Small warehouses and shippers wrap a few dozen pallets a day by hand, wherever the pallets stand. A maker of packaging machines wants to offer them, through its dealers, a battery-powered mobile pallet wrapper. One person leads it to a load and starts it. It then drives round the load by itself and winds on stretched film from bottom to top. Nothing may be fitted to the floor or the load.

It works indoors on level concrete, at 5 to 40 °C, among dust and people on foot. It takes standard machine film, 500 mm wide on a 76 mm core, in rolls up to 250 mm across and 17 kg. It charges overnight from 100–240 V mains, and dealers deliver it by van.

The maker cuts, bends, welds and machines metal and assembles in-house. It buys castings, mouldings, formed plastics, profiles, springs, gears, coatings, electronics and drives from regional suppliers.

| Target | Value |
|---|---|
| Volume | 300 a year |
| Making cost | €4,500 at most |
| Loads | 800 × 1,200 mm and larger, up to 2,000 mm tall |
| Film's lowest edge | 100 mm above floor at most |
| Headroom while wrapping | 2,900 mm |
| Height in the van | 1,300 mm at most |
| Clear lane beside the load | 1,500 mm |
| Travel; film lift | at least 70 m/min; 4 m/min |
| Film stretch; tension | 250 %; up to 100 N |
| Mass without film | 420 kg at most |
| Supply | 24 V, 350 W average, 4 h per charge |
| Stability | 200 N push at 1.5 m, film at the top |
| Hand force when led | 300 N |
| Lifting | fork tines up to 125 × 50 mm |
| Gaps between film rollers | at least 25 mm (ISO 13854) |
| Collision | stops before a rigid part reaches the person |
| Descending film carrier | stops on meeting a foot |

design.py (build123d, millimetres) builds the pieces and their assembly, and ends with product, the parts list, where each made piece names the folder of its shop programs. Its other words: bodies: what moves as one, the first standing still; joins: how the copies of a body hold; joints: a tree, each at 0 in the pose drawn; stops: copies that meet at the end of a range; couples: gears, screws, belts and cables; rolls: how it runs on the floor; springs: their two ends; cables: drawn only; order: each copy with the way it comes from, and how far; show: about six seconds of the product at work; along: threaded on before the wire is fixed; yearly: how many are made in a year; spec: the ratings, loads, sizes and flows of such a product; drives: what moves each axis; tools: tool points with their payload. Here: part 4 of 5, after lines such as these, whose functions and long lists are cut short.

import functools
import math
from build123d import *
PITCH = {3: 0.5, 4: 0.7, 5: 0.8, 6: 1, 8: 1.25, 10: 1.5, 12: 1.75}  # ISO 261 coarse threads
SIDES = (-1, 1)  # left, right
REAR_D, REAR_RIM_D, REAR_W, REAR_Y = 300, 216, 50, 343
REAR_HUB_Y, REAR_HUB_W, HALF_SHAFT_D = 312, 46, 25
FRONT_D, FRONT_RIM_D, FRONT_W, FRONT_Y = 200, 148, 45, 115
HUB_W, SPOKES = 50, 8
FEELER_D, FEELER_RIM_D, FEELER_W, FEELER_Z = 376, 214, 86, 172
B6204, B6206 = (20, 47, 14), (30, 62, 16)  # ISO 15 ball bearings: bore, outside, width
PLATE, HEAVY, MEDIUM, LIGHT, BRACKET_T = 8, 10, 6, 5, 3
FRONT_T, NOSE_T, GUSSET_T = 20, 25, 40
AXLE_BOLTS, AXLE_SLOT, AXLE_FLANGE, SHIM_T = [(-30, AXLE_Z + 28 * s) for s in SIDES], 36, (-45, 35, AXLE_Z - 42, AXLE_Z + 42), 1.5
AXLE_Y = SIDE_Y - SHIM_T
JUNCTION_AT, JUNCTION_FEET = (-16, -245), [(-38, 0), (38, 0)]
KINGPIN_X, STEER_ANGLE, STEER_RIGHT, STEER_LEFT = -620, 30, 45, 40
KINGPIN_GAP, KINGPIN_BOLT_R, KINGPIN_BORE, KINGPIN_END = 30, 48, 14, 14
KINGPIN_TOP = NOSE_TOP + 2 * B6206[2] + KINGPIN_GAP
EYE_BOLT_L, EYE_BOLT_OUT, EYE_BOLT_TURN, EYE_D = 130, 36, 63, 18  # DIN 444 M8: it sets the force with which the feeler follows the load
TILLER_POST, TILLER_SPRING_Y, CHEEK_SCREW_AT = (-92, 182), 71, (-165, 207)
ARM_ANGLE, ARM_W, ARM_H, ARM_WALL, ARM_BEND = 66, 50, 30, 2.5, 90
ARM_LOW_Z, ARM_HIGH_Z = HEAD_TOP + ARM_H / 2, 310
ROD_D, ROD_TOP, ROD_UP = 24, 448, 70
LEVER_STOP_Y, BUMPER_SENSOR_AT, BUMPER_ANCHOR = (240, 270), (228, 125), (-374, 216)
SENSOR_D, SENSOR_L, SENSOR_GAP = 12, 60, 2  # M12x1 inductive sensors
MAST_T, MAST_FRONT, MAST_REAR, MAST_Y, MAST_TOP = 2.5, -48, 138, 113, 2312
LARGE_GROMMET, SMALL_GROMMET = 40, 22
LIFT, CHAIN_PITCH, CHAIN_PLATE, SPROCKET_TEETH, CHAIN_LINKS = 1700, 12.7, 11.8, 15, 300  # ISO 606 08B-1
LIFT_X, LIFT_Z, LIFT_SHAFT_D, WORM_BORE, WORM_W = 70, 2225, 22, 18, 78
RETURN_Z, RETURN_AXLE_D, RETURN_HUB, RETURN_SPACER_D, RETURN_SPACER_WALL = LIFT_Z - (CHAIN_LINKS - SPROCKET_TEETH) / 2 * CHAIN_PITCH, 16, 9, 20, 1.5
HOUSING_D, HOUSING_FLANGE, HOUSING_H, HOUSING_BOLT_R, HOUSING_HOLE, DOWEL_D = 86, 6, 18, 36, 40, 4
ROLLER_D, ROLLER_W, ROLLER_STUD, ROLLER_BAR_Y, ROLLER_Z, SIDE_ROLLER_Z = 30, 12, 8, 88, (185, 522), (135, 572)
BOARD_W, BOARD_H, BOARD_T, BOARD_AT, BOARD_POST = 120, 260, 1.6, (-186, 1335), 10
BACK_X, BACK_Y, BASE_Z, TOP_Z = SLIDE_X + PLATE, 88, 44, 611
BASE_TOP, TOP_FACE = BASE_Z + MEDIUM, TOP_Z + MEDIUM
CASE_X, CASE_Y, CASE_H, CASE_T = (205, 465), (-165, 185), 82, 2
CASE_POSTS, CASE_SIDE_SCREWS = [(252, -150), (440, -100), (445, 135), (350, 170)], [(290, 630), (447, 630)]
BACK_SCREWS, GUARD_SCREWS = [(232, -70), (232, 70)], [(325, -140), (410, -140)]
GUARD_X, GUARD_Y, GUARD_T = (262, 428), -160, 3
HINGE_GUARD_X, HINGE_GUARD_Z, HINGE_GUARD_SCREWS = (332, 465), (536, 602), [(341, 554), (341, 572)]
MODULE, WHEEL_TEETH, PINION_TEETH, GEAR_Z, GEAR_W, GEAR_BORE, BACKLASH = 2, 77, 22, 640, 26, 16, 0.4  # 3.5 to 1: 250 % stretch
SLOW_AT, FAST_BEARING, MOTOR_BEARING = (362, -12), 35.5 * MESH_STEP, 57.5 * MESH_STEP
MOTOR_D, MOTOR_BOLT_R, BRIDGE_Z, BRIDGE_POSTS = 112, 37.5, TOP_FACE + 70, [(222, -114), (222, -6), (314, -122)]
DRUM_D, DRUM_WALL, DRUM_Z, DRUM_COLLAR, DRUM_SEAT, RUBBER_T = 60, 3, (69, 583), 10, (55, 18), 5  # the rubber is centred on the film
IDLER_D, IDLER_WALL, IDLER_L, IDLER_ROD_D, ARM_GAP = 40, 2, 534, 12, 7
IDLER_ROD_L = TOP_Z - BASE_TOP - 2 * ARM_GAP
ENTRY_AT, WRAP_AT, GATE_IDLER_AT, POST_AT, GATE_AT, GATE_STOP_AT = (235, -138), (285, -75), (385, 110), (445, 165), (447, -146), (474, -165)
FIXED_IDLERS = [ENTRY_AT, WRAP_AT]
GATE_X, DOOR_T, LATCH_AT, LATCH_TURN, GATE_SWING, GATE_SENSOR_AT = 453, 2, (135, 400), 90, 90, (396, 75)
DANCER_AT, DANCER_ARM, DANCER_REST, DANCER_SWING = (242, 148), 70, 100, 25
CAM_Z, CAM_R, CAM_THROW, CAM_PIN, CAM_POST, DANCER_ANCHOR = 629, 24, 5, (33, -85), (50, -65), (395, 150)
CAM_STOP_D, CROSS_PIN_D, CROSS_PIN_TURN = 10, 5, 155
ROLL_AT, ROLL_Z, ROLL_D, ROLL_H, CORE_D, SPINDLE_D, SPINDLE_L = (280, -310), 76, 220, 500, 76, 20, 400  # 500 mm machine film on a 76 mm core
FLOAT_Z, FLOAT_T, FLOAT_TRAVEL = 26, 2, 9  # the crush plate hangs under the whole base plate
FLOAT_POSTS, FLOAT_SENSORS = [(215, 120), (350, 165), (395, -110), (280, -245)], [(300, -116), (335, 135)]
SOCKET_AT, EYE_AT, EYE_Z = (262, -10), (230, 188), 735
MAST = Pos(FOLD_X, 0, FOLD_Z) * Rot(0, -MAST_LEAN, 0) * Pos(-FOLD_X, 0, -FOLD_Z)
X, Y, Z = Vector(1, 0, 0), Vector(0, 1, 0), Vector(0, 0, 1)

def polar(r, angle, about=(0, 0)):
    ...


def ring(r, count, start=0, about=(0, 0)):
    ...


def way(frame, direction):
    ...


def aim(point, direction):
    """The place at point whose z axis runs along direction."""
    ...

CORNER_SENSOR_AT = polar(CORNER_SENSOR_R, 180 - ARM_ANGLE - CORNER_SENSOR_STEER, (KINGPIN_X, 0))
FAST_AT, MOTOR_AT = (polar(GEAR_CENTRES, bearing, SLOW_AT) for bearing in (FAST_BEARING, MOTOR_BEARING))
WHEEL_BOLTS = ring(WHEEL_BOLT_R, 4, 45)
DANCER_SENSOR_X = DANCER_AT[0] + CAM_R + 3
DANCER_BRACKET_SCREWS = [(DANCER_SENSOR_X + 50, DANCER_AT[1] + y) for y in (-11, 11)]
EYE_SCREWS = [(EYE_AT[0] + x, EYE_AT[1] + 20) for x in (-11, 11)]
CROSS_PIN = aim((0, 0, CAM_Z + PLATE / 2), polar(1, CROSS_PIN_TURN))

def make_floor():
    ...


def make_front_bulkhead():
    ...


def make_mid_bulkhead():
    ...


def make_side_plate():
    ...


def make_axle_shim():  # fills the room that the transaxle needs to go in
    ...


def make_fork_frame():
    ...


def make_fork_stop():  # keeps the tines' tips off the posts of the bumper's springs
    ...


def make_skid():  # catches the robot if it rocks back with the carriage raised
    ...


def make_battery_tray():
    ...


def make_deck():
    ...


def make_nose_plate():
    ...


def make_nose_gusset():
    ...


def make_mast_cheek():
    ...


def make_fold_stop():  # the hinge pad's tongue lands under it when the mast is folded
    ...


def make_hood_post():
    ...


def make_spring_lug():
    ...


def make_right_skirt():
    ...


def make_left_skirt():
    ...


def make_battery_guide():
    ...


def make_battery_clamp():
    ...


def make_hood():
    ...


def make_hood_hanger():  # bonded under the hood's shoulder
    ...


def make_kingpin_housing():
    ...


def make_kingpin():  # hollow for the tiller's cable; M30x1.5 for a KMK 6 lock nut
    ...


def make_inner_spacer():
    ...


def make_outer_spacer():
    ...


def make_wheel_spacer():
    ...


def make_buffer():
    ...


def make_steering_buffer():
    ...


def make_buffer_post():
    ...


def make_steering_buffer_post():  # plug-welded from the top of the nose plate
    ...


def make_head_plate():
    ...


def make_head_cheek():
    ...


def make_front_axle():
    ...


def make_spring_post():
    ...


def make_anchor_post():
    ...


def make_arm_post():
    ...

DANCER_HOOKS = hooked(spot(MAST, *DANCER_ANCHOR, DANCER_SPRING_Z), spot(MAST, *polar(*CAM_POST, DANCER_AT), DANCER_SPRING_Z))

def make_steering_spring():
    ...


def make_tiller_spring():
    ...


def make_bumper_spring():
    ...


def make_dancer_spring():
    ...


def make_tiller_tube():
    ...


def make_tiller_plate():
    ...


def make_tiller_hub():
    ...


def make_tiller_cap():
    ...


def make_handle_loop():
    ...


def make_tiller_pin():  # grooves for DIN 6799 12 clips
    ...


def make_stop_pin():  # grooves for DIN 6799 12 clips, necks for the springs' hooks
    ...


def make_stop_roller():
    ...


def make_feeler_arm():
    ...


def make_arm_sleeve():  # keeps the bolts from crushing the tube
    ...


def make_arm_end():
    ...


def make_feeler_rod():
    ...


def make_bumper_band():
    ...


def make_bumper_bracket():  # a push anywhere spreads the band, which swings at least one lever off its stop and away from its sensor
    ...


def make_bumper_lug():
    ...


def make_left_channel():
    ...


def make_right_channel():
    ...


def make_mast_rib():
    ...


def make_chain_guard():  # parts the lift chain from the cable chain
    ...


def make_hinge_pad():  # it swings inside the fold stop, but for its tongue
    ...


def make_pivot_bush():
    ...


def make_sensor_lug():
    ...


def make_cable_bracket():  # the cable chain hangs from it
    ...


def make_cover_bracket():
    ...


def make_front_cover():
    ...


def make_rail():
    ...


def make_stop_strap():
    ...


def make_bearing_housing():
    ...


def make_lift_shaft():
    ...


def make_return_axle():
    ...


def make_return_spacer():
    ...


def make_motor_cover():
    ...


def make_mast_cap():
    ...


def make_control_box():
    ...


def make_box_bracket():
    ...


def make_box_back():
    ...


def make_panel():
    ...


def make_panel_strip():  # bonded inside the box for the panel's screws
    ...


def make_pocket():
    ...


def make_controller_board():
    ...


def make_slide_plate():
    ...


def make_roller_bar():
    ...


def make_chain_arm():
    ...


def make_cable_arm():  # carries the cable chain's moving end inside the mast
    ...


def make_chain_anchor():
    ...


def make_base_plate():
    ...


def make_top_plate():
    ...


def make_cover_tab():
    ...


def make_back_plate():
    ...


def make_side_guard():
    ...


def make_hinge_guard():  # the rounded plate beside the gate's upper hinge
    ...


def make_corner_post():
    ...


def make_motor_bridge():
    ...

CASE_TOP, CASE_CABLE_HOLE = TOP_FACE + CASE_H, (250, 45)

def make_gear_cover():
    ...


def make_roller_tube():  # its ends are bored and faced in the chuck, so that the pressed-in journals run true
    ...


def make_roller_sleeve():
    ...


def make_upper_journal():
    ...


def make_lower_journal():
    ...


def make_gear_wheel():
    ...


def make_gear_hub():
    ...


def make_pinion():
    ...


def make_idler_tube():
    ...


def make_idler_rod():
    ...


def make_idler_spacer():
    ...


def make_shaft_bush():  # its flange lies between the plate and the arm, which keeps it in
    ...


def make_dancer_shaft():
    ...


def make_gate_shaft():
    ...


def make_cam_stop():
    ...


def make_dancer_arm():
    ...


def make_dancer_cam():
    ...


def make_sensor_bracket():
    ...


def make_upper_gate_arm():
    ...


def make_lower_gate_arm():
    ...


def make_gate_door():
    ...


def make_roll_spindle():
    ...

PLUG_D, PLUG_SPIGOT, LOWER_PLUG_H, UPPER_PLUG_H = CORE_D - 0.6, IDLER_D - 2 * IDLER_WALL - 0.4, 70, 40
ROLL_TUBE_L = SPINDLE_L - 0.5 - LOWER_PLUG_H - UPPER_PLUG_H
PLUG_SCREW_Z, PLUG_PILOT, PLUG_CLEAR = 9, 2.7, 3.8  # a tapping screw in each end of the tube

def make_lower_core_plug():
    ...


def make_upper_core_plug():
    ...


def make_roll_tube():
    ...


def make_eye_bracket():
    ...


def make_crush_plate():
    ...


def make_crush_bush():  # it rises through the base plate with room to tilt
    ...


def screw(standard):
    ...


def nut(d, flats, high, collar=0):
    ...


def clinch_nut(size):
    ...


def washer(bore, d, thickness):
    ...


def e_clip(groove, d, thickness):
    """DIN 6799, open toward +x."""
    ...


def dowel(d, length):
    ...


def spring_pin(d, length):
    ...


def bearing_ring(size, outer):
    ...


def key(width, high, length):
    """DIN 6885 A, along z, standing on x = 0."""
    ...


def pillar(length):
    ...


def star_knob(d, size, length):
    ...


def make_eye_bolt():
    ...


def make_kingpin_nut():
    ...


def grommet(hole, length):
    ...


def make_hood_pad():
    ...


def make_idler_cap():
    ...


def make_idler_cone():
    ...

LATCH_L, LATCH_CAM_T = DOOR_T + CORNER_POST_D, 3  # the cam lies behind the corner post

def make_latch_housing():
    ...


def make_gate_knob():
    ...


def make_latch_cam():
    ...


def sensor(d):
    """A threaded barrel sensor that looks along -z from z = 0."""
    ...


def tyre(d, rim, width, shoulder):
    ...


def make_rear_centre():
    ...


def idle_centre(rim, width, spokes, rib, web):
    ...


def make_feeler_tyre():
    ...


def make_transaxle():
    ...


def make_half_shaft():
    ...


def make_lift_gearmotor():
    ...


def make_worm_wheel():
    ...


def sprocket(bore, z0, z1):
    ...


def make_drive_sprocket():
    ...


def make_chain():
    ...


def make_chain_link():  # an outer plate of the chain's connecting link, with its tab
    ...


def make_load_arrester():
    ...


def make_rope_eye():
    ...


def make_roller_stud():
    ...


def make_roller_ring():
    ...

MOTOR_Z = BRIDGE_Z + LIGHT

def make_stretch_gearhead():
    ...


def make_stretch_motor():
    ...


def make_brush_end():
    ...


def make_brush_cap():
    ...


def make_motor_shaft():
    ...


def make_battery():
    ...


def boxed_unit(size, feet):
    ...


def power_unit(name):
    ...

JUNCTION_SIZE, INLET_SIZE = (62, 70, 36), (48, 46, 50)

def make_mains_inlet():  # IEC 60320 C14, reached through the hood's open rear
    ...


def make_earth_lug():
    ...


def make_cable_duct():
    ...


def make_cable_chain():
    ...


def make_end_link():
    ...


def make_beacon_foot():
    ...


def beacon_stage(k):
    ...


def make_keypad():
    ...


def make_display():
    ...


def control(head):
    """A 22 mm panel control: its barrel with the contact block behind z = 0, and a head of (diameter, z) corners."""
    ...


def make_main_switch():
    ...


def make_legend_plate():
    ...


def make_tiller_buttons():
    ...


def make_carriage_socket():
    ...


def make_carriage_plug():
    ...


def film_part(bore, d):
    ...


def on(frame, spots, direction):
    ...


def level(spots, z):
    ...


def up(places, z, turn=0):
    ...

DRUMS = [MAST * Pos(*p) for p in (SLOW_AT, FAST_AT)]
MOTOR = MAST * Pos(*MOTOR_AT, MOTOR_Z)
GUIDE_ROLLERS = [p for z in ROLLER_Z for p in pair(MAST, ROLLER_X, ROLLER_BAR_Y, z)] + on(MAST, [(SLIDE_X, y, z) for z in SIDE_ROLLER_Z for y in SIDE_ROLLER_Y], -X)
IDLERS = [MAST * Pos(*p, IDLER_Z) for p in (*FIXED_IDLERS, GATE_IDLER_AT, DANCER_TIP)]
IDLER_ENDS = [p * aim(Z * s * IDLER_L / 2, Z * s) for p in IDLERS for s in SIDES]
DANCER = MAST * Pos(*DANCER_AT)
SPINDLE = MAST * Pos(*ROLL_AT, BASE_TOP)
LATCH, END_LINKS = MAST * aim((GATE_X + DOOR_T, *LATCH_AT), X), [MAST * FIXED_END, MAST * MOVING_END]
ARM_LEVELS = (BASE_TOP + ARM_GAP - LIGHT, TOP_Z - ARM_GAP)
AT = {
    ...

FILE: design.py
    "Base screw": on(MAST, level(BACK_SCREWS + [POST_AT], BASE_Z), -Z), "Top screw": on(MAST, level(BACK_SCREWS + [POST_AT], TOP_FACE), Z),
    "Guard screw": on(MAST, level(GUARD_SCREWS, BASE_Z), -Z) + on(MAST, level(GUARD_SCREWS, TOP_FACE), Z),
    "Guard nut": on(MAST, level(GUARD_SCREWS, BASE_TOP + GUARD_T), Z) + on(MAST, level(GUARD_SCREWS, TOP_Z - GUARD_T), -Z),
    "Hinge guard": [MAST * Pos(0, GUARD_Y, 0)], "Hinge guard screw": on(MAST, [(x, GUARD_Y - CASE_T, z) for x, z in HINGE_GUARD_SCREWS], -Y),
    "Hinge guard nut": on(MAST, [(x, GUARD_Y + GUARD_T, z) for x, z in HINGE_GUARD_SCREWS], Y),
    "Roller tube": up(DRUMS, sum(DRUM_Z) / 2), "Roller sleeve": up(DRUMS, sum(DRUM_Z) / 2), "Upper journal": DRUMS, "Lower journal": DRUMS,
    "Gear wheel": up(DRUMS[:1], GEAR_Z), "Gear hub": up(DRUMS[:1], GEAR_Z), "Wheel screw": on(DRUMS[0], level(WHEEL_BOLTS, GEAR_Z), -Z), "Pinion": up(DRUMS[1:], GEAR_Z) + up([MOTOR], GEAR_Z - MOTOR_Z),
    "Gear key": [MAST * Pos(x + GEAR_BORE / 2 - 3, y, GEAR_Z + GEAR_W / 2) for x, y in (SLOW_AT, FAST_AT, MOTOR_AT)],
    "Gear washer": up(DRUMS, GEAR_Z + GEAR_W) + on(MAST, [(*MOTOR_AT, GEAR_Z)], -Z) + on(MAST, [(LIFT_X, -MAST_Y - WORM_W, LIFT_Z)], -Y),
    "Bridge pillar": on(MAST, level(BRIDGE_POSTS, TOP_FACE), Z), "Motor bridge": [MAST * Pos(0, 0, BRIDGE_Z)], "Bridge screw": on(MAST, level(BRIDGE_POSTS, MOTOR_Z), Z),
    "Stretch gearhead": [MOTOR], "Stretch motor": [MOTOR], "Brush end": [MOTOR], "Brush cap": [MOTOR], "Motor shaft": [MOTOR],
    "Motor screw": on(MAST, level(ring(MOTOR_BOLT_R, 4, 45, MOTOR_AT), BRIDGE_Z), -Z),
    "Gear cover": [MAST], "Cover pillar": on(MAST, level(CASE_POSTS, TOP_FACE), Z), "Gear cover screw": on(MAST, level(CASE_POSTS, CASE_TOP), Z),
    "Tab screw": on(MAST, [(x, CASE_Y[0], z) for x, z in CASE_SIDE_SCREWS], -Y),
    "Idler tube": IDLERS, "Idler rod": IDLERS, "Idler cap": IDLER_ENDS, "Idler cone": IDLER_ENDS,
    "Idler spacer": on(MAST, level(FIXED_IDLERS, BASE_TOP) + level(FIXED_IDLERS, TOP_Z - ARM_GAP), Z), "Rod screw": on(MAST, level(FIXED_IDLERS, BASE_Z), -Z) + on(MAST, level(FIXED_IDLERS, TOP_FACE), Z),
    "Idler screw": [p * aim(Z * s * (IDLER_ROD_L / 2 + LIGHT), Z * s) for p in IDLERS[2:] for s in SIDES],
    "Shaft bush": on(MAST, level((GATE_AT, DANCER_AT), BASE_TOP), -Z) + on(MAST, level((GATE_AT, DANCER_AT), TOP_Z), Z),
    "Gate shaft": [MAST * Pos(*GATE_AT)], "Lower gate arm": [MAST * Pos(0, 0, ARM_LEVELS[0])], "Upper gate arm": [MAST * Pos(0, 0, ARM_LEVELS[1])], "Gate door": [MAST * Pos(GATE_X, 0, 0)],
    "Latch housing": [LATCH], "Gate knob": [LATCH], "Latch cam": [LATCH], "Latch screw": [LATCH * aim(-Z * (LATCH_L + LATCH_CAM_T), -Z)], "Gate stop": on(MAST, [(*GATE_STOP_AT, BASE_TOP)], Z),
    "Dancer shaft": [DANCER], "Dancer arm": [DANCER * Pos(0, 0, z) * Rot(0, 0, DANCER_REST) * Rot(turn, 0, 0) for z, turn in ((ARM_LEVELS[0] + LIGHT, 180), (ARM_LEVELS[1], 0))],
    "Dancer cam": up([DANCER], CAM_Z), "Cross pin": up([DANCER * CROSS_PIN], -18), "Cam stop": [DANCER * Pos(*polar(*CAM_PIN))],
    "Dancer spring": [aim(DANCER_HOOKS[0], DANCER_HOOKS[1] - DANCER_HOOKS[0])], "Sensor bracket": [MAST * Pos(0, DANCER_AT[1], 0)], "Eye bracket": [MAST * Pos(EYE_AT[0], 0, 0)],
    "Bracket screw": on(MAST, level(DANCER_BRACKET_SCREWS + EYE_SCREWS, TOP_FACE + BRACKET_T), Z),
    "Photocell": on(MAST, [(EYE_AT[0], EYE_AT[1] + 25, EYE_Z)], -Y), "Photocell nut": on(MAST, [(EYE_AT[0], EYE_AT[1] + BRACKET_T, EYE_Z)], Y),
    "Carriage socket": [MAST * Pos(*SOCKET_AT, TOP_Z)], "Carriage plug": [MAST * Pos(*SOCKET_AT, TOP_Z)],
    "Crush plate": [MAST * Pos(0, 0, FLOAT_Z)], "Crush bush": [MAST * Pos(*p) for p in FLOAT_POSTS], "Crush washer": on(MAST, level(FLOAT_POSTS, BASE_TOP), Z),
    "Crush screw": on(MAST, level(FLOAT_POSTS, FLOAT_Z), -Z), "Crush nut": on(MAST, level(FLOAT_POSTS, BASE_TOP + 2), Z),
    "Roll spindle": [SPINDLE], "Spindle bolt": on(MAST, [(*ROLL_AT, BASE_Z)], -Z), "Lower core plug": [SPINDLE], "Roll tube": up([SPINDLE], LOWER_PLUG_H + ROLL_TUBE_L / 2),
    "Plug screw": on(SPINDLE, [(IDLER_D / 2, 0, LOWER_PLUG_H + z) for z in (PLUG_SCREW_Z, ROLL_TUBE_L - PLUG_SCREW_Z)], X),
    "Upper core plug": up([SPINDLE], LOWER_PLUG_H + ROLL_TUBE_L), "Film": up([SPINDLE], ROLL_Z - BASE_TOP), "Film core": up([SPINDLE], ROLL_Z - BASE_TOP),
}
AT["Gear screw"] = up(AT["Gear washer"], 2)

SCREWS = {
    "Hood screw": "ISO7380 M6x12", "Transaxle bolt": "ISO4017 M10x20", "Rear wheel bolt": "ISO4017 M10x20", "Tie rod": "ROD M8x260", "Unit screw": "ISO4762 M5x10",
    "Band screw": "ISO10642 M6x20", "Kingpin housing screw": "ISO4762 M8x20", "End bolt": "ISO4017 M10x20", "Earth screw": "ISO4762 M5x8",
    "Arm bolt": "ISO4017 M10x40", "Pivot bolt": "ISO4017 M12x25", "Lock bolt": "ISO4017 M12x25", "Cover screw": "ISO7380 M5x8",
    "Rail screw": "ISO7380 M6x12", "Strap screw": "ISO7380 M6x20", "Gearmotor screw": "ISO4762 M6x90", "Sprocket set screw": "ISO4026 M6x10", "Housing screw": "ISO4762 M6x12",
    "Tension screw": "ISO7380 M8x20", "Motor cover screw": "ISO7380 M5x10", "Cap screw": "ISO7380 M5x12", "Beacon screw": "ISO7380 M4x8", "Box screw": "ISO7380 M5x10",
    "Box back screw": "ISO7380 M5x8", "Board screw": "ISO4762 M3x6", "Panel screw": "ISO7380 M4x12", "Duct screw": "ISO7380 M5x10", "Chain link screw": "ISO4762 M4x6",
    "Carriage screw": "ISO4762 M8x16", "Base screw": "ISO7380 M8x20", "Top screw": "ISO7380 M8x20", "Guard screw": "ISO7380 M6x16", "Gear screw": "ISO4762 M6x12",
    "Bridge screw": "ISO10642 M6x16", "Motor screw": "ISO4762 M6x12", "Gear cover screw": "ISO7380 M6x10", "Tab screw": "ISO7380 M5x8", "Rod screw": "ISO7380 M6x25",
    "Idler screw": "ISO10642 M6x16", "Gate stop": "ISO4762 M6x8", "Mount screw": "ISO7380 M6x12", "Bracket screw": "ISO7380 M5x8", "Crush screw": "ISO7380 M6x35",
    "Spindle bolt": "ISO4017 M10x25", "Lift bearing screw": "ISO4762 M6x16", "Plug screw": "TAPPING 3.5x9.5", "Rope eye screw": "ISO7380 M8x25", "Arrester screw": "ISO4762 M8x16",
    "End link screw": "ISO7380 M4x6", "Wheel screw": "ISO7380 M6x25", "Latch screw": "ISO7380 M6x10", "Tiller bolt": "ISO7380 M6x60", "Cheek screw": "ISO7380 M8x8", "Hinge guard screw": "ISO7380 M4x8"}


def copies(name, piece=None):
    piece = screw(SCREWS[name]) if piece is None else piece
    return [place * piece for place in AT[name]]


if __name__ == "__main__":
    assembly = Compound(children=[
        *copies("Floor", make_floor()),  # Floor
        *copies("Front bulkhead", make_front_bulkhead()),  # Front bulkhead
        *copies("Mid bulkhead", make_mid_bulkhead()),  # Mid bulkhead
        *copies("Side plate", make_side_plate()),  # Side plate
        *copies("Fork frame", make_fork_frame()),  # Fork frame
        *copies("Fork stop", make_fork_stop()),  # Fork stop
        *copies("Skid", make_skid()),  # Skid
        *copies("Hood pad", make_hood_pad()),  # Hood pad
        *copies("Battery tray", make_battery_tray()),  # Battery tray
        *copies("Deck", make_deck()),  # Deck
        *copies("Nose plate", make_nose_plate()),  # Nose plate
        *copies("Nose gusset", make_nose_gusset()),  # Nose gusset
        *copies("Mast cheek", make_mast_cheek()),  # Mast cheek
        *copies("Fold stop", make_fold_stop()),  # Fold stop
        *copies("Hood post", make_hood_post()),  # Hood post
        *copies("Spring lug", make_spring_lug()),  # Spring lug
        *copies("Left skirt", make_left_skirt()),  # Left skirt
        *copies("Right skirt", make_right_skirt()),  # Right skirt
        *copies("Hood", make_hood()),  # Hood
        *copies("Hood hanger", make_hood_hanger()),  # Hood hanger
        *copies("Hood screw"),  # Hood screw
        *copies("Transaxle", make_transaxle()),  # Transaxle
        *copies("Half shaft", make_half_shaft()),  # Half shaft
        *copies("Transaxle bolt"),  # Transaxle bolt
        *copies("Axle shim", make_axle_shim()),  # Axle shim
        *copies("Wheel key", key(8, 7, 36)),  # Wheel key
        *copies("Rear wheel centre", make_rear_centre()),  # Rear wheel centre
        *copies("Rear tyre", tyre(REAR_D, REAR_RIM_D, REAR_W, 11)),  # Rear tyre
        *copies("Rear wheel washer", washer(10.5, 30, 2.5)),  # Rear wheel washer
        *copies("Rear wheel bolt"),  # Rear wheel bolt
        *copies("Battery", make_battery()),  # Battery
        *copies("Battery clamp", make_battery_clamp()),  # Battery clamp
        *copies("Battery guide", make_battery_guide()),  # Battery guide
        *copies("Tie rod"),  # Tie rod
        *copies("Tie rod nut", nut(8, 13, 6.8, 2.4)),  # Tie rod nut
        *copies("Weld nut", nut(8, 14, 6.5)),  # Weld nut
        *copies("Mains inlet", make_mains_inlet()),  # Mains inlet
        *copies("Earth lug", make_earth_lug()),  # Earth lug
        *copies("Earth screw"),  # Earth screw
        *copies("Traction drive", power_unit("drive")),  # Traction drive
        *copies("Contactor", power_unit("contactor")),  # Contactor
        *copies("Fuse box", power_unit("fuse")),  # Fuse box
        *copies("Charger", power_unit("charger")),  # Charger
        *copies("Junction box", boxed_unit(JUNCTION_SIZE, JUNCTION_FEET)),  # Junction box
        *copies("Unit screw"),  # Unit screw
        *copies("Bumper band", make_bumper_band()),  # Bumper band
        *copies("Bumper bracket", make_bumper_bracket()),  # Bumper bracket
        *copies("Band screw"),  # Band screw
        *copies("Band nut", nut(6, 10, 5.2, 1.8)),  # Band nut
        *copies("Bumper lug", make_bumper_lug()),  # Bumper lug
        *copies("Bumper hub", make_tiller_hub()),  # Bumper hub
        *copies("Bumper pin", make_tiller_pin()),  # Bumper pin
        *copies("Bumper pin clip", e_clip(12, 23, 1.3)),  # Bumper pin clip
        *copies("Bumper spring", make_bumper_spring()),  # Bumper spring
        *copies("Sensor", sensor(SENSOR_D)),  # Sensor
        *copies("Bumper sensor", sensor(SENSOR_D)),  # Bumper sensor
        *copies("Crush sensor", sensor(SENSOR_D)),  # Crush sensor
        *copies("Corner sensor", sensor(SENSOR_D)),  # Corner sensor
        *copies("Gate sensor", sensor(SENSOR_D)),  # Gate sensor
        *copies("Dancer sensor", sensor(SENSOR_D)),  # Dancer sensor
        *copies("Sensor nut", nut(SENSOR_D, 18, 6)),  # Sensor nut
        *copies("Kingpin housing", make_kingpin_housing()),  # Kingpin housing
        *copies("Kingpin housing screw"),  # Kingpin housing screw
        *copies("Kingpin inner ring", bearing_ring(B6206, False)),  # Kingpin inner ring
        *copies("Kingpin outer ring", bearing_ring(B6206, True)),  # Kingpin outer ring
        *copies("Inner spacer", make_inner_spacer()),  # Inner spacer
        *copies("Outer spacer", make_outer_spacer()),  # Outer spacer
        *copies("Kingpin", make_kingpin()),  # Kingpin
        *copies("Kingpin nut", make_kingpin_nut()),  # Kingpin nut
        *copies("Head plate", make_head_plate()),  # Head plate
        *copies("Head cheek", make_head_cheek()),  # Head cheek
        *copies("Front axle", make_front_axle()),  # Front axle
        *copies("Front wheel centre", idle_centre(FRONT_RIM_D, FRONT_W - 3, SPOKES, 11, 5)),  # Front wheel centre
        *copies("Front tyre", tyre(FRONT_D, FRONT_RIM_D, FRONT_W, 9)),  # Front tyre
        *copies("Feeler wheel centre", idle_centre(FEELER_RIM_D, 54, 2 * SPOKES, 5, 3.5)),  # Feeler wheel centre
        *copies("Feeler tyre", make_feeler_tyre()),  # Feeler tyre
        *copies("Inner ring", bearing_ring(B6204, False)),  # Inner ring
        *copies("Outer ring", bearing_ring(B6204, True)),  # Outer ring
        *copies("Wheel spacer", make_wheel_spacer()),  # Wheel spacer
        *copies("End washer", washer(10.5, 25, 4)),  # End washer
        *copies("End bolt"),  # End bolt
        *copies("Buffer", make_buffer()),  # Buffer
        *copies("Buffer post", make_buffer_post()),  # Buffer post
        *copies("Steering buffer", make_steering_buffer()),  # Steering buffer
        *copies("Steering buffer post", make_steering_buffer_post()),  # Steering buffer post
        *copies("Anchor post", make_anchor_post()),  # Anchor post
        *copies("Steering spring", make_steering_spring()),  # Steering spring
        *copies("Tiller tube", make_tiller_tube()),  # Tiller tube
        *copies("Tiller plate", make_tiller_plate()),  # Tiller plate
        *copies("Tiller bolt"),  # Tiller bolt
        *copies("Tiller nut", nut(6, 10, 5.2, 1.8)),  # Tiller nut
        *copies("Cheek screw"),  # Cheek screw
        *copies("Tiller hub", make_tiller_hub()),  # Tiller hub
        *copies("Tiller cap", make_tiller_cap()),  # Tiller cap
        *copies("Tiller buttons", make_tiller_buttons()),  # Tiller buttons
        *copies("Handle loop", make_handle_loop()),  # Handle loop
        *copies("Tiller pin", make_tiller_pin()),  # Tiller pin
        *copies("Tiller pin clip", e_clip(12, 23, 1.3)),  # Tiller pin clip
        *copies("Stop pin", make_stop_pin()),  # Stop pin
        *copies("Stop roller", make_stop_roller()),  # Stop roller
        *copies("Stop pin clip", e_clip(12, 23, 1.3)),  # Stop pin clip
        *copies("Spring post", make_spring_post()),  # Spring post
        *copies("Tiller spring", make_tiller_spring()),  # Tiller spring
        *copies("Feeler arm", make_feeler_arm()),  # Feeler arm
        *copies("Arm end", make_arm_end()),  # Arm end
        *copies("Arm post", make_arm_post()),  # Arm post
        *copies("Eye bolt", make_eye_bolt()),  # Eye bolt
        *copies("Eye bolt nut", nut(8, 13, 6.8, 2.4)),  # Eye bolt nut
        *copies("Arm sleeve", make_arm_sleeve()),  # Arm sleeve
        *copies("Arm bolt"),  # Arm bolt
        *copies("Feeler rod", make_feeler_rod()),  # Feeler rod
        *copies("Rod knob", star_knob(50, 10, 16)),  # Rod knob
        *copies("Rod stop", spring_pin(6, 32)),  # Rod stop
        *copies("Clamp knob", star_knob(40, 8, 40)),  # Clamp knob
        *copies("Left channel", make_left_channel()),  # Left channel
        *copies("Right channel", make_right_channel()),  # Right channel
        *copies("Mast rib", make_mast_rib()),  # Mast rib
        *copies("Chain guard", make_chain_guard()),  # Chain guard
        *copies("Front cover", make_front_cover()),  # Front cover
        *copies("Cover bracket", make_cover_bracket()),  # Cover bracket
        *copies("Rail nut", clinch_nut(6)),  # Rail nut
        *copies("Mount nut", clinch_nut(6)),  # Mount nut
        *copies("Cover nut", clinch_nut(5)),  # Cover nut
        *copies("Web nut", clinch_nut(5)),  # Web nut
        *copies("Beacon nut", clinch_nut(4)),  # Beacon nut
        *copies("Hinge pad", make_hinge_pad()),  # Hinge pad
        *copies("Pivot bush", make_pivot_bush()),  # Pivot bush
        *copies("Pivot bolt"),  # Pivot bolt
        *copies("Lock bolt"),  # Lock bolt
        *copies("Sensor lug", make_sensor_lug()),  # Sensor lug
        *copies("Cover screw"),  # Cover screw
        *copies("Rail", make_rail()),  # Rail
        *copies("Rail screw"),  # Rail screw
        *copies("Stop strap", make_stop_strap()),  # Stop strap
        *copies("Strap screw"),  # Strap screw
        *copies("Rope eye", make_rope_eye()),  # Rope eye
        *copies("Rope eye screw"),  # Rope eye screw
        *copies("Lift gearmotor", make_lift_gearmotor()),  # Lift gearmotor
        *copies("Worm wheel", make_worm_wheel()),  # Worm wheel
        *copies("Gearmotor screw"),  # Gearmotor screw
        *copies("Gearmotor nut", clinch_nut(6)),  # Gearmotor nut
        *copies("Lift shaft", make_lift_shaft()),  # Lift shaft
        *copies("Lift key", key(6, 6, 28)),  # Lift key
        *copies("Drive sprocket", make_drive_sprocket()),  # Drive sprocket
        *copies("Sprocket set screw"),  # Sprocket set screw
        *copies("Bearing housing", make_bearing_housing()),  # Bearing housing
        *copies("Housing screw"),  # Housing screw
        *copies("Lift bearing screw"),  # Lift bearing screw
        *copies("Lift bearing nut", clinch_nut(6)),  # Lift bearing nut
        *copies("Housing dowel", dowel(DOWEL_D, MEDIUM + HOUSING_FLANGE)),  # Housing dowel
        *copies("Return axle", make_return_axle()),  # Return axle
        *copies("Return sprocket", sprocket(26.4, -8, 8)),  # Return sprocket
        *copies("Return bearing", washer(RETURN_AXLE_D + 0.2, 26, 2 * RETURN_HUB)),  # Return bearing
        *copies("Return spacer", make_return_spacer()),  # Return spacer
        *copies("Tension screw"),  # Tension screw
        *copies("Chain", make_chain()),  # Chain
        *copies("Motor cover", make_motor_cover()),  # Motor cover
        *copies("Motor cover screw"),  # Motor cover screw
        *copies("Motor cover nut", clinch_nut(5)),  # Motor cover nut
        *copies("Mast cap", make_mast_cap()),  # Mast cap
        *copies("Cap screw"),  # Cap screw
        *copies("Beacon foot", make_beacon_foot()),  # Beacon foot
        *copies("Beacon lens", beacon_stage(2)),  # Beacon lens
        *copies("Beacon beeper", beacon_stage(3)),  # Beacon beeper
        *copies("Beacon screw"),  # Beacon screw
        *copies("Control box", make_control_box()),  # Control box
        *copies("Box bracket", make_box_bracket()),  # Box bracket
        *copies("Mount screw"),  # Mount screw
        *copies("Box screw"),  # Box screw
        *copies("Box nut", clinch_nut(5)),  # Box nut
        *copies("Box back", make_box_back()),  # Box back
        *copies("Box back screw"),  # Box back screw
        *copies("Pocket", make_pocket()),  # Pocket
        *copies("Controller board", make_controller_board()),  # Controller board
        *copies("Board standoff", washer(3, 4.2, BOARD_POST)),  # Board standoff
        *copies("Board screw"),  # Board screw
        *copies("Panel", make_panel()),  # Panel
        *copies("Panel screw"),  # Panel screw
        *copies("Keypad", make_keypad()),  # Keypad
        *copies("Panel strip", make_panel_strip()),  # Panel strip
        *copies("Display", make_display()),  # Display
        *copies("Legend plate", make_legend_plate()),  # Legend plate
        *copies("Stop button", control([(29, 0), (29, 14), (22, 14), (22, 20), (40, 20), (40, 34, 8)])),  # Stop button
        *copies("Reset button", control([(28, 0), (28, 8), (22, 8), (22, 12, 2)])),  # Reset button
        *copies("Main switch", make_main_switch()),  # Main switch
        *copies("Control nut", nut(22, 27, 6)),  # Control nut
        *copies("Cable bracket", make_cable_bracket()),  # Cable bracket
        *copies("Cable chain", make_cable_chain()),  # Cable chain
        *copies("End link", make_end_link()),  # End link
        *copies("Cable arm", make_cable_arm()),  # Cable arm
        *copies("End link screw"),  # End link screw
        *copies("Large grommet", grommet(LARGE_GROMMET, PLATE + LIGHT)),  # Large grommet
        *copies("Kingpin grommet", grommet(KINGPIN_BORE, PLATE)),  # Kingpin grommet
        *copies("Small grommet", grommet(SMALL_GROMMET, BRACKET_T)),  # Small grommet
        *copies("Cable duct", make_cable_duct()),  # Cable duct
        *copies("Duct screw"),  # Duct screw
        *copies("Slide plate", make_slide_plate()),  # Slide plate
        *copies("Roller bar", make_roller_bar()),  # Roller bar
        *copies("Chain arm", make_chain_arm()),  # Chain arm
        *copies("Chain anchor", make_chain_anchor()),  # Chain anchor
        *copies("Chain link", make_chain_link()),  # Chain link
        *copies("Chain link screw"),  # Chain link screw
        *copies("Roller stud", make_roller_stud()),  # Roller stud
        *copies("Guide roller", make_roller_ring()),  # Guide roller
        *copies("Load arrester", make_load_arrester()),  # Load arrester
        *copies("Arrester screw"),  # Arrester screw
        *copies("Back plate", make_back_plate()),  # Back plate
        *copies("Carriage screw"),  # Carriage screw
        *copies("Base plate", make_base_plate()),  # Base plate
        *copies("Top plate", make_top_plate()),  # Top plate
        *copies("Side guard", make_side_guard()),  # Side guard
        *copies("Hinge guard", make_hinge_guard()),  # Hinge guard
        *copies("Hinge guard screw"),  # Hinge guard screw
        *copies("Hinge guard nut", clinch_nut(4)),  # Hinge guard nut
        *copies("Corner post", make_corner_post()),  # Corner post
        *copies("Cover tab", make_cover_tab()),  # Cover tab
        *copies("Base screw"),  # Base screw
        *copies("Top screw"),  # Top screw
        *copies("Guard screw"),  # Guard screw
        *copies("Guard nut", clinch_nut(6)),  # Guard nut
        *copies("Roller tube", make_roller_tube()),  # Roller tube
        *copies("Roller sleeve", make_roller_sleeve()),  # Roller sleeve
        *copies("Upper journal", make_upper_journal()),  # Upper journal
        *copies("Lower journal", make_lower_journal()),  # Lower journal
        *copies("Gear wheel", make_gear_wheel()),  # Gear wheel
        *copies("Gear hub", make_gear_hub()),  # Gear hub
        *copies("Wheel screw"),  # Wheel screw
        *copies("Pinion", make_pinion()),  # Pinion
        *copies("Gear key", key(5, 5, 18)),  # Gear key
        *copies("Gear washer", washer(6.6, 22, 2)),  # Gear washer
        *copies("Bridge pillar", pillar(BRIDGE_Z - TOP_FACE)),  # Bridge pillar
        *copies("Motor bridge", make_motor_bridge()),  # Motor bridge
        *copies("Bridge screw"),  # Bridge screw
        *copies("Stretch gearhead", make_stretch_gearhead()),  # Stretch gearhead
        *copies("Stretch motor", make_stretch_motor()),  # Stretch motor
        *copies("Brush end", make_brush_end()),  # Brush end
        *copies("Brush cap", make_brush_cap()),  # Brush cap
        *copies("Motor shaft", make_motor_shaft()),  # Motor shaft
        *copies("Motor screw"),  # Motor screw
        *copies("Gear cover", make_gear_cover()),  # Gear cover
        *copies("Cover pillar", pillar(CASE_H - CASE_T)),  # Cover pillar
        *copies("Gear cover screw"),  # Gear cover screw
        *copies("Tab screw"),  # Tab screw
        *copies("Idler tube", make_idler_tube()),  # Idler tube
        *copies("Idler rod", make_idler_rod()),  # Idler rod
        *copies("Idler cap", make_idler_cap()),  # Idler cap
        *copies("Idler cone", make_idler_cone()),  # Idler cone
        *copies("Idler spacer", make_idler_spacer()),  # Idler spacer
        *copies("Rod screw"),  # Rod screw
        *copies("Idler screw"),  # Idler screw
        *copies("Shaft bush", make_shaft_bush()),  # Shaft bush
        *copies("Gate shaft", make_gate_shaft()),  # Gate shaft
        *copies("Lower gate arm", make_lower_gate_arm()),  # Lower gate arm
        *copies("Upper gate arm", make_upper_gate_arm()),  # Upper gate arm
        *copies("Gate door", make_gate_door()),  # Gate door
        *copies("Latch housing", make_latch_housing()),  # Latch housing
        *copies("Gate knob", make_gate_knob()),  # Gate knob
        *copies("Latch cam", make_latch_cam()),  # Latch cam
        *copies("Latch screw"),  # Latch screw
        *copies("Gate stop"),  # Gate stop
        *copies("Dancer shaft", make_dancer_shaft()),  # Dancer shaft
        *copies("Dancer arm", make_dancer_arm()),  # Dancer arm
        *copies("Dancer cam", make_dancer_cam()),  # Dancer cam
        *copies("Cross pin", spring_pin(CROSS_PIN_D, 40)),  # Cross pin
        *copies("Cam stop", make_cam_stop()),  # Cam stop
        *copies("Dancer spring", make_dancer_spring()),  # Dancer spring
        *copies("Sensor bracket", make_sensor_bracket()),  # Sensor bracket
        *copies("Eye bracket", make_eye_bracket()),  # Eye bracket
        *copies("Bracket screw"),  # Bracket screw
        *copies("Photocell", sensor(18)),  # Photocell
        *copies("Photocell nut", nut(18, 24, 4)),  # Photocell nut
        *copies("Carriage socket", make_carriage_socket()),  # Carriage socket
        *copies("Carriage plug", make_carriage_plug()),  # Carriage plug
        *copies("Crush plate", make_crush_plate()),  # Crush plate
        *copies("Crush bush", make_crush_bush()),  # Crush bush
        *copies("Crush washer", washer(6.6, 22, 2)),  # Crush washer
        *copies("Crush screw"),  # Crush screw
        *copies("Crush nut", nut(6, 10, 5.2, 1.8)),  # Crush nut
        *copies("Roll spindle", make_roll_spindle()),  # Roll spindle
        *copies("Spindle bolt"),  # Spindle bolt
        *copies("Lower core plug", make_lower_core_plug()),  # Lower core plug
        *copies("Roll tube", make_roll_tube()),  # Roll tube
        *copies("Plug screw"),  # Plug screw
        *copies("Upper core plug", make_upper_core_plug()),  # Upper core plug
        *copies("Film", film_part(CORE_D + 14, ROLL_D)),  # Film
        *copies("Film core", film_part(CORE_D, CORE_D + 14)),  # Film core
        *copies("Gear screw"),  # Gear screw
    ])


# Materials and bought parts

STEEL, PAINT, HOOD_GREY, BLACK, ZINC = "mild steel S235", "#55545a paint", "#5d5b60 plastic", "black plastic", "zinc steel"
MADE = {
    (STEEL, PAINT): "Floor, Front bulkhead, Mid bulkhead, Side plate, Fork frame, Fork stop, Skid, Battery tray, Battery guide, Deck, Nose plate, Nose gusset, Mast cheek, Hood post, Spring lug, Left skirt, Right skirt, "
                    "Buffer post, Head cheek, Tiller tube, Tiller plate, Tiller hub, Tiller cap, Handle loop, Feeler arm, Arm end, Arm post, Arm sleeve, Anchor post, Left channel, Right channel, Mast rib, Front cover, "
                    "Chain guard, Stop strap, Cover bracket, Hinge pad, Sensor lug, Cable bracket, Box back, Slide plate, Roller bar, Chain arm, Chain anchor, Back plate, Base plate, Top plate, "
                    "Cover tab, Cam stop, Lower gate arm, Upper gate arm, Gate door, Dancer arm, Crush plate, Bumper lug, Fold stop, Cable arm, Steering buffer post",
    ("structural steel S355", PAINT): "Kingpin, Head plate, Front axle, Gate shaft, Dancer shaft",
    ("aluminium 5052-H32", PAINT): "Gear cover, Side guard, Hinge guard",
    (STEEL, "black paint"): "Bumper bracket, Bumper hub, Panel",
    (STEEL, ZINC): "Battery clamp, Hood hanger, Box bracket, Motor bridge, Dancer cam, Sensor bracket, Eye bracket, Kingpin housing, Inner spacer, Outer spacer, Wheel spacer, Return spacer, "
                   "Axle shim, Panel strip, Gear hub",
    ("steel C45", ZINC): "Spring post, Tiller pin, Stop pin, Feeler rod, Bumper pin, Pivot bush, Lift shaft, Return axle, Corner post, Idler rod, Roll spindle, Upper journal, Lower journal",
    ("steel C45", "blackened steel"): "Pinion",
    ("aluminium 6063-T6", "aluminium"): "Rail, Idler tube, Roll tube",
    ("aluminium 6061-T6", "aluminium"): "Bearing housing, Idler spacer, Crush bush, Roller tube",
    ("acetal (POM)", "white plastic"): "Shaft bush, Gear wheel, Lower core plug, Upper core plug",
    ("acetal (POM)", "#c0281e plastic"): "Stop roller",
    ("ABS", HOOD_GREY): "Hood, Motor cover, Mast cap, Control box, Pocket",
    ("PP", BLACK): "Bumper band",
    ("rubber NBR", "black rubber"): "Buffer, Roller sleeve, Steering buffer",
    ("spring steel", ZINC): "Steering spring, Tiller spring, Bumper spring, Dancer spring",
    ("FR4", "green plastic"): "Controller board"}


def thread(d, start, direction, length, male=False, pitch=None):
    start = Vector(start)
    return {"male": male, "d": d, "pitch": pitch or PITCH[d], "from": list(start), "to": list(start + direction * length)}


def bought(name, finish, grams=None, threads=None, material=None, **more):
    return {k: v for k, v in {"bought": name, "finish": finish, "grams": grams, "threads": threads, "material": material, **more}.items() if v}


def stud(d, length, pitch=None):
    return [thread(d, (0, 0, 0), -Z, length, True, pitch)]


def pillar_part(length):
    return bought(f"hexagon pillar M6 x {length}, male and female", ZINC, round(0.65 * length), stud(6, 6) + [thread(6, Z * length, -Z, 14)], "steel")


TRANSAXLE = "transaxle 24 V 300 W: permanent-magnet motor with thermal cut-out, 30:1 gearbox, differential, spring-applied brake 24 V 15 W with hand release"
LIFT_MOTOR = "geared motor 24 V 120 W with thermal cut-out, 80:1 worm gearbox, 26 rpm, hollow shaft 18, with Hall pulse sensor and spring-applied brake 24 V 10 W"
STRETCH_MOTOR = "permanent-magnet motor 24 V 200 W with thermal cut-out, 8:1 planetary gearbox, 360 rpm"
REAR_WHEEL, FRONT_WHEEL, FEELER_WHEEL = "drive wheel 300 x 50, rubber on aluminium, keyed bore 25", "wheel 200 x 45, rubber on aluminium, seats for 6204", "wheel 376 x 86, foam tyre on nylon, seats for 6204"
BEACON_UNIT, STUD_ROLLER, IDLE_SPROCKET = "signal tower 24 V 3 W, amber LED and beeper, on a wall bracket", "stud track roller 30 x 12, polyamide tyre, M8", "idler sprocket 08B-1, 15 teeth, on a ball bearing, bore 16.2"
CONNECTOR, FILM = "keyed and latched circular connector M20, 12 poles, 16 A", "stretch film roll 500 mm, 23 um, on a 76 mm core"
IDLER_BEARING = "conveyor roller ball bearing in a ribbed end cap, for tube 40 x 2 and rod 12"
QUARTER_TURN, NEAR_SENSOR = "quarter-turn latch 22 mm with captive wing knob", "inductive sensor M12x1, 24 V, PNP normally open, range 4 mm, with plug"
SILVER, RUBBER = "#b9bbbd paint", "black rubber"
BARREL = [thread(22, (0, 0, 0), -Z, 16, True, 1)]

STANDARD_PARTS = {
    "DIN6799 12": "Bumper pin clip, Tiller pin clip, Stop pin clip", "ISO7040 M8": "Tie rod nut, Eye bolt nut", "ISO7040 M6": "Band nut, Crush nut, Tiller nut", "ISO2338 4x12": "Housing dowel",
    "ISO4035 M12x1": "Sensor nut", "CLINCH M4": "Beacon nut, Hinge guard nut", "CLINCH M5": "Cover nut, Web nut, Motor cover nut, Box nut", "CLINCH M6": "Rail nut, Mount nut, Guard nut, Gearmotor nut, Lift bearing nut",
    "BEARING 6204": "Inner ring, Outer ring", "STANDOFF M3x10": "Board standoff"}
SENSOR_THREAD = [thread(SENSOR_D, (0, 0, 0), Z, SENSOR_L, True, 1)]
BOUGHT = {
    **{name: {"bought": standard} for name, standard in SCREWS.items()},
    **{name: {"bought": SCREWS[name], "finish": ZINC} for name in ("Cap screw", "Gear cover screw", "Tab screw", "Beacon screw", "Pivot bolt", "Lock bolt", "Tiller bolt", "Cheek screw", "Hinge guard screw")},
    **{name: {"bought": standard} for standard, names in STANDARD_PARTS.items() for name in names.split(", ")},
    **{name: bought("ISO 4017 hexagon bolt M10x20 with locking patch, DIN 267-28", ZINC, 23, stud(10, 20), "steel") for name in ("Rear wheel bolt", "End bolt")},
    "Band screw": {"bought": SCREWS["Band screw"], "finish": "blackened steel"},
    "Gear screw": bought("ISO 4762 socket screw M6x12 with locking patch, DIN 267-28", ZINC, 5, stud(6, 12), "steel"),
    "Chain link screw": bought("ISO 4762 socket screw M4x6, 12.9, with locking patch, DIN 267-28", ZINC, 2, stud(4, 6), "steel"),
    "Sprocket set screw": bought("ISO 4029 cup point set screw M6x10 with locking patch, DIN 267-28", "blackened steel", 2, stud(6, 10), "steel"),
    "Eye bolt": bought(f"DIN 444 LB eye bolt M8x{EYE_BOLT_L}", ZINC, 52, [thread(8, -X * 14, -X, EYE_BOLT_L - 14, True)], "steel"),
    "Rod stop": bought("ISO 8752 spring pin 6x32", "blackened steel", 5, material="spring steel"), "Cross pin": bought("ISO 8752 spring pin 5x40", "blackened steel", 4, material="spring steel"),
    "Weld nut": bought("DIN 929 weld nut M8", "steel", 6, [thread(8, (0, 0, 0), Z, 6.5)], "mild steel S235"),
    "Kingpin inner ring": bought("sealed ball bearing 6206-2RS", "steel", 70), "Kingpin outer ring": bought("sealed ball bearing 6206-2RS", "steel", 130),
    "Kingpin nut": bought("lock nut KMK 6, M30x1.5, with its own locking screw", "steel", 60, [thread(30, (0, 0, 0), Z, 9, pitch=1.5)]),
    "Wheel key": bought("DIN 6885 A parallel key 8x7x36", "steel", 15), "Lift key": bought("DIN 6885 A parallel key 6x6x28", "steel", 8), "Gear key": bought("DIN 6885 A parallel key 5x5x18", "steel", 3),
    "Rear wheel washer": bought("ISO 7093 washer 10", ZINC, 12), "End washer": bought("DIN 7349 washer 10.5", ZINC, 13),
    **{name: bought("ISO 7094 washer 6", ZINC, 5) for name in ("Gear washer", "Crush washer")},
    "Hood pad": bought("self-adhesive rubber pad 50 x 10 x 5", RUBBER, 3, material="rubber"), "Earth lug": bought("crimp ring terminal M5", "brass", 2, material="brass"),
    "Idler cap": bought(IDLER_BEARING, BLACK, 22), "Idler cone": bought(IDLER_BEARING, "steel", 20),
    "Large grommet": bought(f"sleeve grommet for a {LARGE_GROMMET} mm hole", RUBBER, 5, material="rubber"), "Small grommet": bought(f"sleeve grommet for a {SMALL_GROMMET} mm hole", RUBBER, 2, material="rubber"),
    "Kingpin grommet": bought(f"sleeve grommet for a {KINGPIN_BORE} mm hole", RUBBER, 1, material="rubber"), "Rod knob": bought("star knob 50 with stud M10x16", BLACK, 40, stud(10, 16)), "Clamp knob": bought("star knob 40 with stud M8x40", BLACK, 32, stud(8, 40)),
    "Latch housing": bought(QUARTER_TURN, BLACK, 25, BARREL), "Gate knob": bought(QUARTER_TURN, BLACK, 30, [thread(6, -Z * (LATCH_L + LATCH_CAM_T), Z, 12)]),
    "Latch cam": bought("flat cam 38 for a quarter-turn latch, square 8", ZINC, 15, material="steel"),
    "Bridge pillar": pillar_part(BRIDGE_Z - TOP_FACE), "Cover pillar": pillar_part(CASE_H - CASE_T),

    "Rear wheel centre": bought(REAR_WHEEL, SILVER, 2100, material="aluminium"), "Rear tyre": bought(REAR_WHEEL, RUBBER, 2100, material="rubber"),
    "Front wheel centre": bought(FRONT_WHEEL, SILVER, 850, material="aluminium"), "Front tyre": bought(FRONT_WHEEL, RUBBER, 750, material="rubber"),
    "Feeler wheel centre": bought(FEELER_WHEEL, BLACK, 750, material="PA6"), "Feeler tyre": bought(FEELER_WHEEL, RUBBER, 1600, material="rubber"),
    "Transaxle": bought(TRANSAXLE, "aluminium", 15500, [thread(10, (x, s * AXLE_Y, z), -Y * s, 14) for x, z in AXLE_BOLTS for s in SIDES]),
    "Half shaft": bought(TRANSAXLE, "steel", 1400, [thread(10, Z * (REAR_HUB_Y + REAR_HUB_W - 0.5), -Z, 22)]),
    "Lift gearmotor": bought(LIFT_MOTOR, "aluminium", 6000), "Worm wheel": bought(LIFT_MOTOR, "steel", 260),
    "Drive sprocket": bought("sprocket 08B-1, 15 teeth, keyed bore 22", "steel", 420, [thread(6, (-LIFT_SHAFT_D / 2, 0, -16), -X, 13.5)]),
    "Return sprocket": bought(IDLE_SPROCKET, "steel", 190), "Return bearing": bought(IDLE_SPROCKET, "steel", 50),
    "Chain": bought(f"roller chain ISO 606 08B-1, {CHAIN_LINKS} links", "blackened steel", 2650),
    "Chain link": bought("plate of a connecting link ISO 606 08B-1 with K2 attachment", "blackened steel", 8, material="steel"),
    "Load arrester": bought("self-retracting load arrester for 80 kg, 2 m of steel rope, locks at 0.5 m/s", BLACK, 750), "Rope eye": bought("swaged eye terminal for 4 mm wire rope, bore 8.4", ZINC, 40, material="steel"),
    "Roller stud": bought(STUD_ROLLER, "steel", 26, stud(ROLLER_STUD, PLATE)), "Guide roller": bought(STUD_ROLLER, "white plastic", 18),
    "Stretch gearhead": bought(STRETCH_MOTOR, "aluminium", 1300, [thread(6, (*p, 0), Z, 12) for p in ring(MOTOR_BOLT_R, 4, 45)]), "Stretch motor": bought(STRETCH_MOTOR, "black paint", 3600),
    "Brush end": bought(STRETCH_MOTOR, "aluminium", 500), "Brush cap": bought(STRETCH_MOTOR, BLACK, 100),
    "Motor shaft": bought(STRETCH_MOTOR, "steel", 160, [thread(6, Z * (GEAR_Z + 0.5 - MOTOR_Z), Z, 13)]),

    "Battery": bought("lead-acid traction battery 12 V 90 Ah", "#3a3a3c plastic", 32500),
    "Traction drive": bought("DC traction controller 24 V 70 A with brake output", "aluminium", 450), "Contactor": bought("DC contactor 80 A, coil 24 V", BLACK, 350),
    "Fuse box": bought("fuse holder with 50 A fuse", BLACK, 90), "Charger": bought("battery charger 100-240 V to 24 V 12 A, with inhibit contact", "aluminium", 1700),
    "Junction box": bought("terminal box with keyed plugs and 40 A fuse", "grey plastic", 180), "Mains inlet": bought("appliance inlet C14 250 V with 5 A fuse, in a surface box", BLACK, 70),
    "Sensor": bought("inductive sensor M12x1, 24 V, PNP normally closed, range 6 mm, with plug", "chrome", 30, SENSOR_THREAD),
    "Crush sensor": bought("inductive sensor M12x1, 24 V, PNP normally closed, range 8 mm, with plug", "chrome", 30, SENSOR_THREAD),
    **{name: bought(NEAR_SENSOR, "chrome", 30, SENSOR_THREAD) for name in ("Bumper sensor", "Gate sensor", "Corner sensor")},
    "Dancer sensor": bought("analogue inductive sensor M12x1, 24 V, 0 to 10 V over 0 to 6 mm, with plug", "chrome", 30, SENSOR_THREAD),
    "Photocell": bought("diffuse photocell M18x1, 24 V, with plug", BLACK, 35, [thread(18, (0, 0, 0), Z, SENSOR_L, True, 1)]),
    "Photocell nut": bought("thin nut M18x1", BLACK, 3, [thread(18, (0, 0, 0), Z, 4, pitch=1)]), "Control nut": bought("fixing nut M22x1", BLACK, 4, [thread(22, (0, 0, 0), Z, 6, pitch=1)]),
    "Stop button": bought("emergency stop switch 22 mm, two NC contacts, 24 V 6 A", "#d0201a plastic", 60, BARREL), "Legend plate": bought("emergency stop legend plate 52 x 52", "#f2c200 plastic", 5),
    "Reset button": bought("push-button switch 22 mm, 24 V 6 A", "#2a3fa8 plastic", 35, BARREL), "Main switch": bought("rotary cam switch, 22 mm fixing, 24 V 40 A", BLACK, 110, BARREL),
    "Tiller buttons": bought("twin push-button switch 22 mm, forward and reverse, 24 V", "#b9bbbd plastic", 50, BARREL), "Keypad": bought("self-adhesive membrane keypad, 16 keys, with a window", "#2b2b2e plastic", 45),
    "Display": bought("LED display module, 4 digits, 5 V, two-wire input", "#3a1512 plastic", 12),
    "Beacon foot": bought(BEACON_UNIT, BLACK, 70), "Beacon lens": bought(BEACON_UNIT, "#e8501e plastic", 45), "Beacon beeper": bought(BEACON_UNIT, BLACK, 55),
    "Cable duct": bought("cable chain 36 x 22, 29 links, with end bracket", BLACK, 260, material="PA6"),
    "Cable chain": bought("cable chain 26 x 18, bend radius 55, 1.1 m, with its fixed end link", BLACK, 280, material="PA6"),
    "End link": bought("end link with strain relief for a cable chain 26 x 18", BLACK, 5, material="PA6"),
    "Carriage socket": bought(CONNECTOR, BLACK, 25, [thread(20, (0, 0, 0), Z, 12, True, 1.5)]), "Carriage plug": bought(CONNECTOR, BLACK, 35),
    "Film": bought(FILM, "#f1f0ea plastic", 14600, prop=True), "Film core": bought(FILM, "#a98d68 paint", 600, prop=True)}

PIECES = {**{name: {"folder": name.lower().replace(" ", "_"), "material": material, "finish": finish} for (material, finish), names in MADE.items() for name in names.split(", ")}, **BOUGHT}
for piece_name, twin in {"Bumper hub": "Tiller hub", "Bumper pin": "Tiller pin"}.items():
    PIECES[piece_name]["folder"] = PIECES[twin]["folder"]
THREADS = {
    "Spring post": stud(8, PLATE), "Dancer cam": [thread(8, (*polar(*CAM_POST), 0), Z, PLATE)],
    "Head cheek": [thread(8, (x, -PLATE / 2, z), Y, PLATE) for x, z in (TILLER_POST, CHEEK_SCREW_AT)], "Kingpin": [thread(30, Z * (KINGPIN_TOP - 0.5), Z, KINGPIN_END + 0.5, True, 1.5)],
    "Top plate": [thread(SENSOR_D, (*GATE_SENSOR_AT, 0), Z, MEDIUM, pitch=1)], "Base plate": [thread(SENSOR_D, (*p, 0), Z, MEDIUM, pitch=1) for p in FLOAT_SENSORS],
    "Sensor lug": [thread(SENSOR_D, -Y * LIGHT / 2, Y, LIGHT, pitch=1)],
    "Front bulkhead": [thread(SENSOR_D, (0, s * BUMPER_SENSOR_AT[0], BUMPER_SENSOR_AT[1]), X, FRONT_T, pitch=1) for s in SIDES],
    "Nose plate": [thread(SENSOR_D, (*CORNER_SENSOR_AT, 0), Z, NOSE_T, pitch=1)],
    "Sensor bracket": [thread(SENSOR_D, (DANCER_SENSOR_X + 28, 0, CAM_Z + 6), X, BRACKET_T, pitch=1)], "Eye bracket": [thread(18, (0, EYE_AT[1], EYE_Z), Y, BRACKET_T, pitch=1)]}
for piece_name, planned in THREADS.items():
    PIECES[piece_name]["threads"] = planned


def named(listing):
    """The copies in a listing such as "Floor, Rail-2, Inner ring-1..4"; a bare name means all of its copies."""
    found = []
    for entry in listing.split(", "):
        name, _, numbers = entry.partition("-")
        first, _, last = numbers.partition("..")
        found += [f"{name}-{k}" for k in (range(int(first), int(last or first) + 1) if numbers else range(1, len(AT[name]) + 1))]
    return found


def place_of(copy):
    name, number = copy.split("-")
    return AT[name][int(number) - 1]


# Bodies and joints

HANDS, IDLER_BODIES = {"left": 1, "right": 2}, {"entry": "carriage", "wrap": "carriage", "gate": "gate", "dancer": "dancer"}
BODIES = {
    "chassis": "Floor",
    **{f"{hand} wheel": f"Half shaft-{k}, Wheel key-{k}, Rear wheel centre-{k}, Rear tyre-{k}, Rear wheel washer-{k}, Rear wheel bolt-{k}" for hand, k in HANDS.items()},
    **{f"{hand} bumper": f"Bumper bracket-{k}, Bumper hub-{k}, Band screw-{4 * k - 3}..{4 * k}, Band nut-{4 * k - 3}..{4 * k}" for hand, k in HANDS.items()},
    "steering head": "Kingpin, Kingpin nut, Kingpin grommet, Kingpin inner ring, Inner spacer, Head plate, Head cheek, Front axle, Inner ring-1..4, Wheel spacer-1..2, End washer-1..2, End bolt-1..2, "
                     "Spring post-1..2, Cheek screw, Eye bolt, Eye bolt nut, Tiller pin, Tiller pin clip, Tiller spring, Feeler arm, Arm end, Arm post, Arm sleeve, Arm bolt",
    **{f"{hand} front wheel": f"Front wheel centre-{k}, Front tyre-{k}, Outer ring-{2 * k - 1}..{2 * k}" for hand, k in HANDS.items()},
    "tiller": "Tiller tube, Tiller plate, Tiller bolt, Tiller nut, Tiller hub, Tiller cap, Tiller buttons, Handle loop, Stop pin, Stop roller, Stop pin clip",  # its two pins and the stop rollers are free to spin
    "feeler rod": "Feeler rod, Rod knob, Rod stop, Inner ring-5..6, Wheel spacer-3, End washer-3, End bolt-3",
    "feeler wheel": "Feeler wheel centre, Feeler tyre, Outer ring-5..6",
    "clamp knob": "Clamp knob",
    "mast": "Left channel, Right channel, Mast rib, Chain guard, Front cover, Cover bracket, Hinge pad, Pivot bush, Pivot bolt, Sensor lug, Sensor, Sensor nut-3..4, "
            "Cover screw, Rail, Rail screw, Stop strap, Strap screw, Buffer-2..3, Buffer post-2..3, Lift gearmotor, Gearmotor screw, Bearing housing-1, Lift bearing screw, Lift bearing nut, Outer ring-7, "
            "Rail nut, Mount nut, Cover nut, Web nut, Beacon nut, Motor cover nut, Box nut, Mount screw, Gearmotor nut, Rope eye, Rope eye screw, "
            "Return axle, Return bearing, Return spacer, Tension screw, Chain, Motor cover, Motor cover screw, Mast cap, Cap screw, Beacon foot, Beacon lens, Beacon beeper, Beacon screw, "
            "Control box, Box bracket, Box screw, Box back, Box back screw, Pocket, Controller board, Board standoff, Board screw, Panel, Panel screw, Keypad, Legend plate, Stop button, "
            "Reset button, Main switch, Control nut-1..3, Cable duct, Duct screw, Panel strip, Display, Cable bracket, Cable chain, End link screw-1..2, Large grommet-1..3, Small grommet-1",
    **{f"{hand} lock bolt": f"Lock bolt-{k}" for hand, k in HANDS.items()},
    "lift shaft": "Lift shaft, Worm wheel, Lift key, Drive sprocket, Sprocket set screw, Inner ring-7, Gear washer-4, Gear screw-4",
    "return sprocket": "Return sprocket",
    "carriage": "Slide plate, Roller bar, Chain arm, Chain anchor, Chain link, Chain link screw, Roller stud, Back plate, Carriage screw, Base plate, Top plate, Side guard, Corner post, "
                "Hinge guard, Hinge guard screw, Hinge guard nut, "
                "Cover tab, Base screw, Top screw, Guard screw, Weld nut-3..6, Guard nut, Bearing housing-2..5, Housing screw, Outer ring-8..11, Bridge pillar, Motor bridge, Bridge screw, Stretch gearhead, "
                "Stretch motor, Brush end, Brush cap, Motor screw, Gear cover, Cover pillar, Gear cover screw, Tab screw, Idler rod-1..2, Idler cone-1..4, Idler spacer, Rod screw, Shaft bush, Gate stop, "
                "Cam stop, Anchor post-2, Dancer spring, Sensor bracket, Eye bracket, Bracket screw, Photocell, Photocell nut, Crush sensor, Gate sensor, Dancer sensor, Sensor nut-5..8, Carriage socket, Carriage plug, "
                "Housing dowel, Cable arm, End link, End link screw-3..4, Load arrester, Arrester screw, Roll spindle, Spindle bolt, End washer-4, End bolt-4, Large grommet-4, Small grommet-2",
    **{f"guide roller {k}": f"Guide roller-{k}" for k in range(1, len(GUIDE_ROLLERS) + 1)},
    "stretch motor": "Motor shaft, Pinion-2, Gear key-3, Gear washer-3, Gear screw-3",
    **{f"{pace} roller": f"Roller tube-{k}, Roller sleeve-{k}, Upper journal-{k}, Lower journal-{k}, Inner ring-{7 + k}, Inner ring-{9 + k}, {gear_copy}, Gear key-{k}, Gear washer-{k}, Gear screw-{k}"
       for k, pace, gear_copy in ((1, "slow", "Gear wheel, Gear hub, Wheel screw"), (2, "fast", "Pinion-1"))},
    "gate": "Gate shaft, Lower gate arm, Upper gate arm, Gate door, Idler rod-3, Idler cone-5..6, Idler screw-1..2, Latch housing, Control nut-4",
    "gate knob": "Gate knob, Latch cam, Latch screw",
    "dancer": "Dancer shaft, Dancer arm, Dancer cam, Cross pin, Spring post-3, Idler rod-4, Idler cone-7..8, Idler screw-3..4",
    **{f"{where} idler": f"Idler tube-{k}, Idler cap-{2 * k - 1}..{2 * k}" for k, where in enumerate(IDLER_BODIES, 1)},
    "crush plate": "Crush plate, Crush bush, Crush washer, Crush screw, Crush nut",
    "film roll": "Lower core plug, Roll tube, Upper core plug, Plug screw, Film, Film core"}


def joint(name, kind, base, place, travel=None, moves=None, **more):
    """A joint about or along the z axis of place."""
    return {"name": name, "type": kind, "on": base, "moves": moves or name, "at": list(place.position), "axis": list(way(place, Z)), **({"range": travel} if travel else {}), **more}


STEER_RANGE, UNSCREWED = [STEER_ANGLE - STEER_RIGHT, STEER_ANGLE + STEER_LEFT], 18 * 360
ROD_DOWN = ROD_TOP - ARM_HIGH_Z - ARM_H / 2
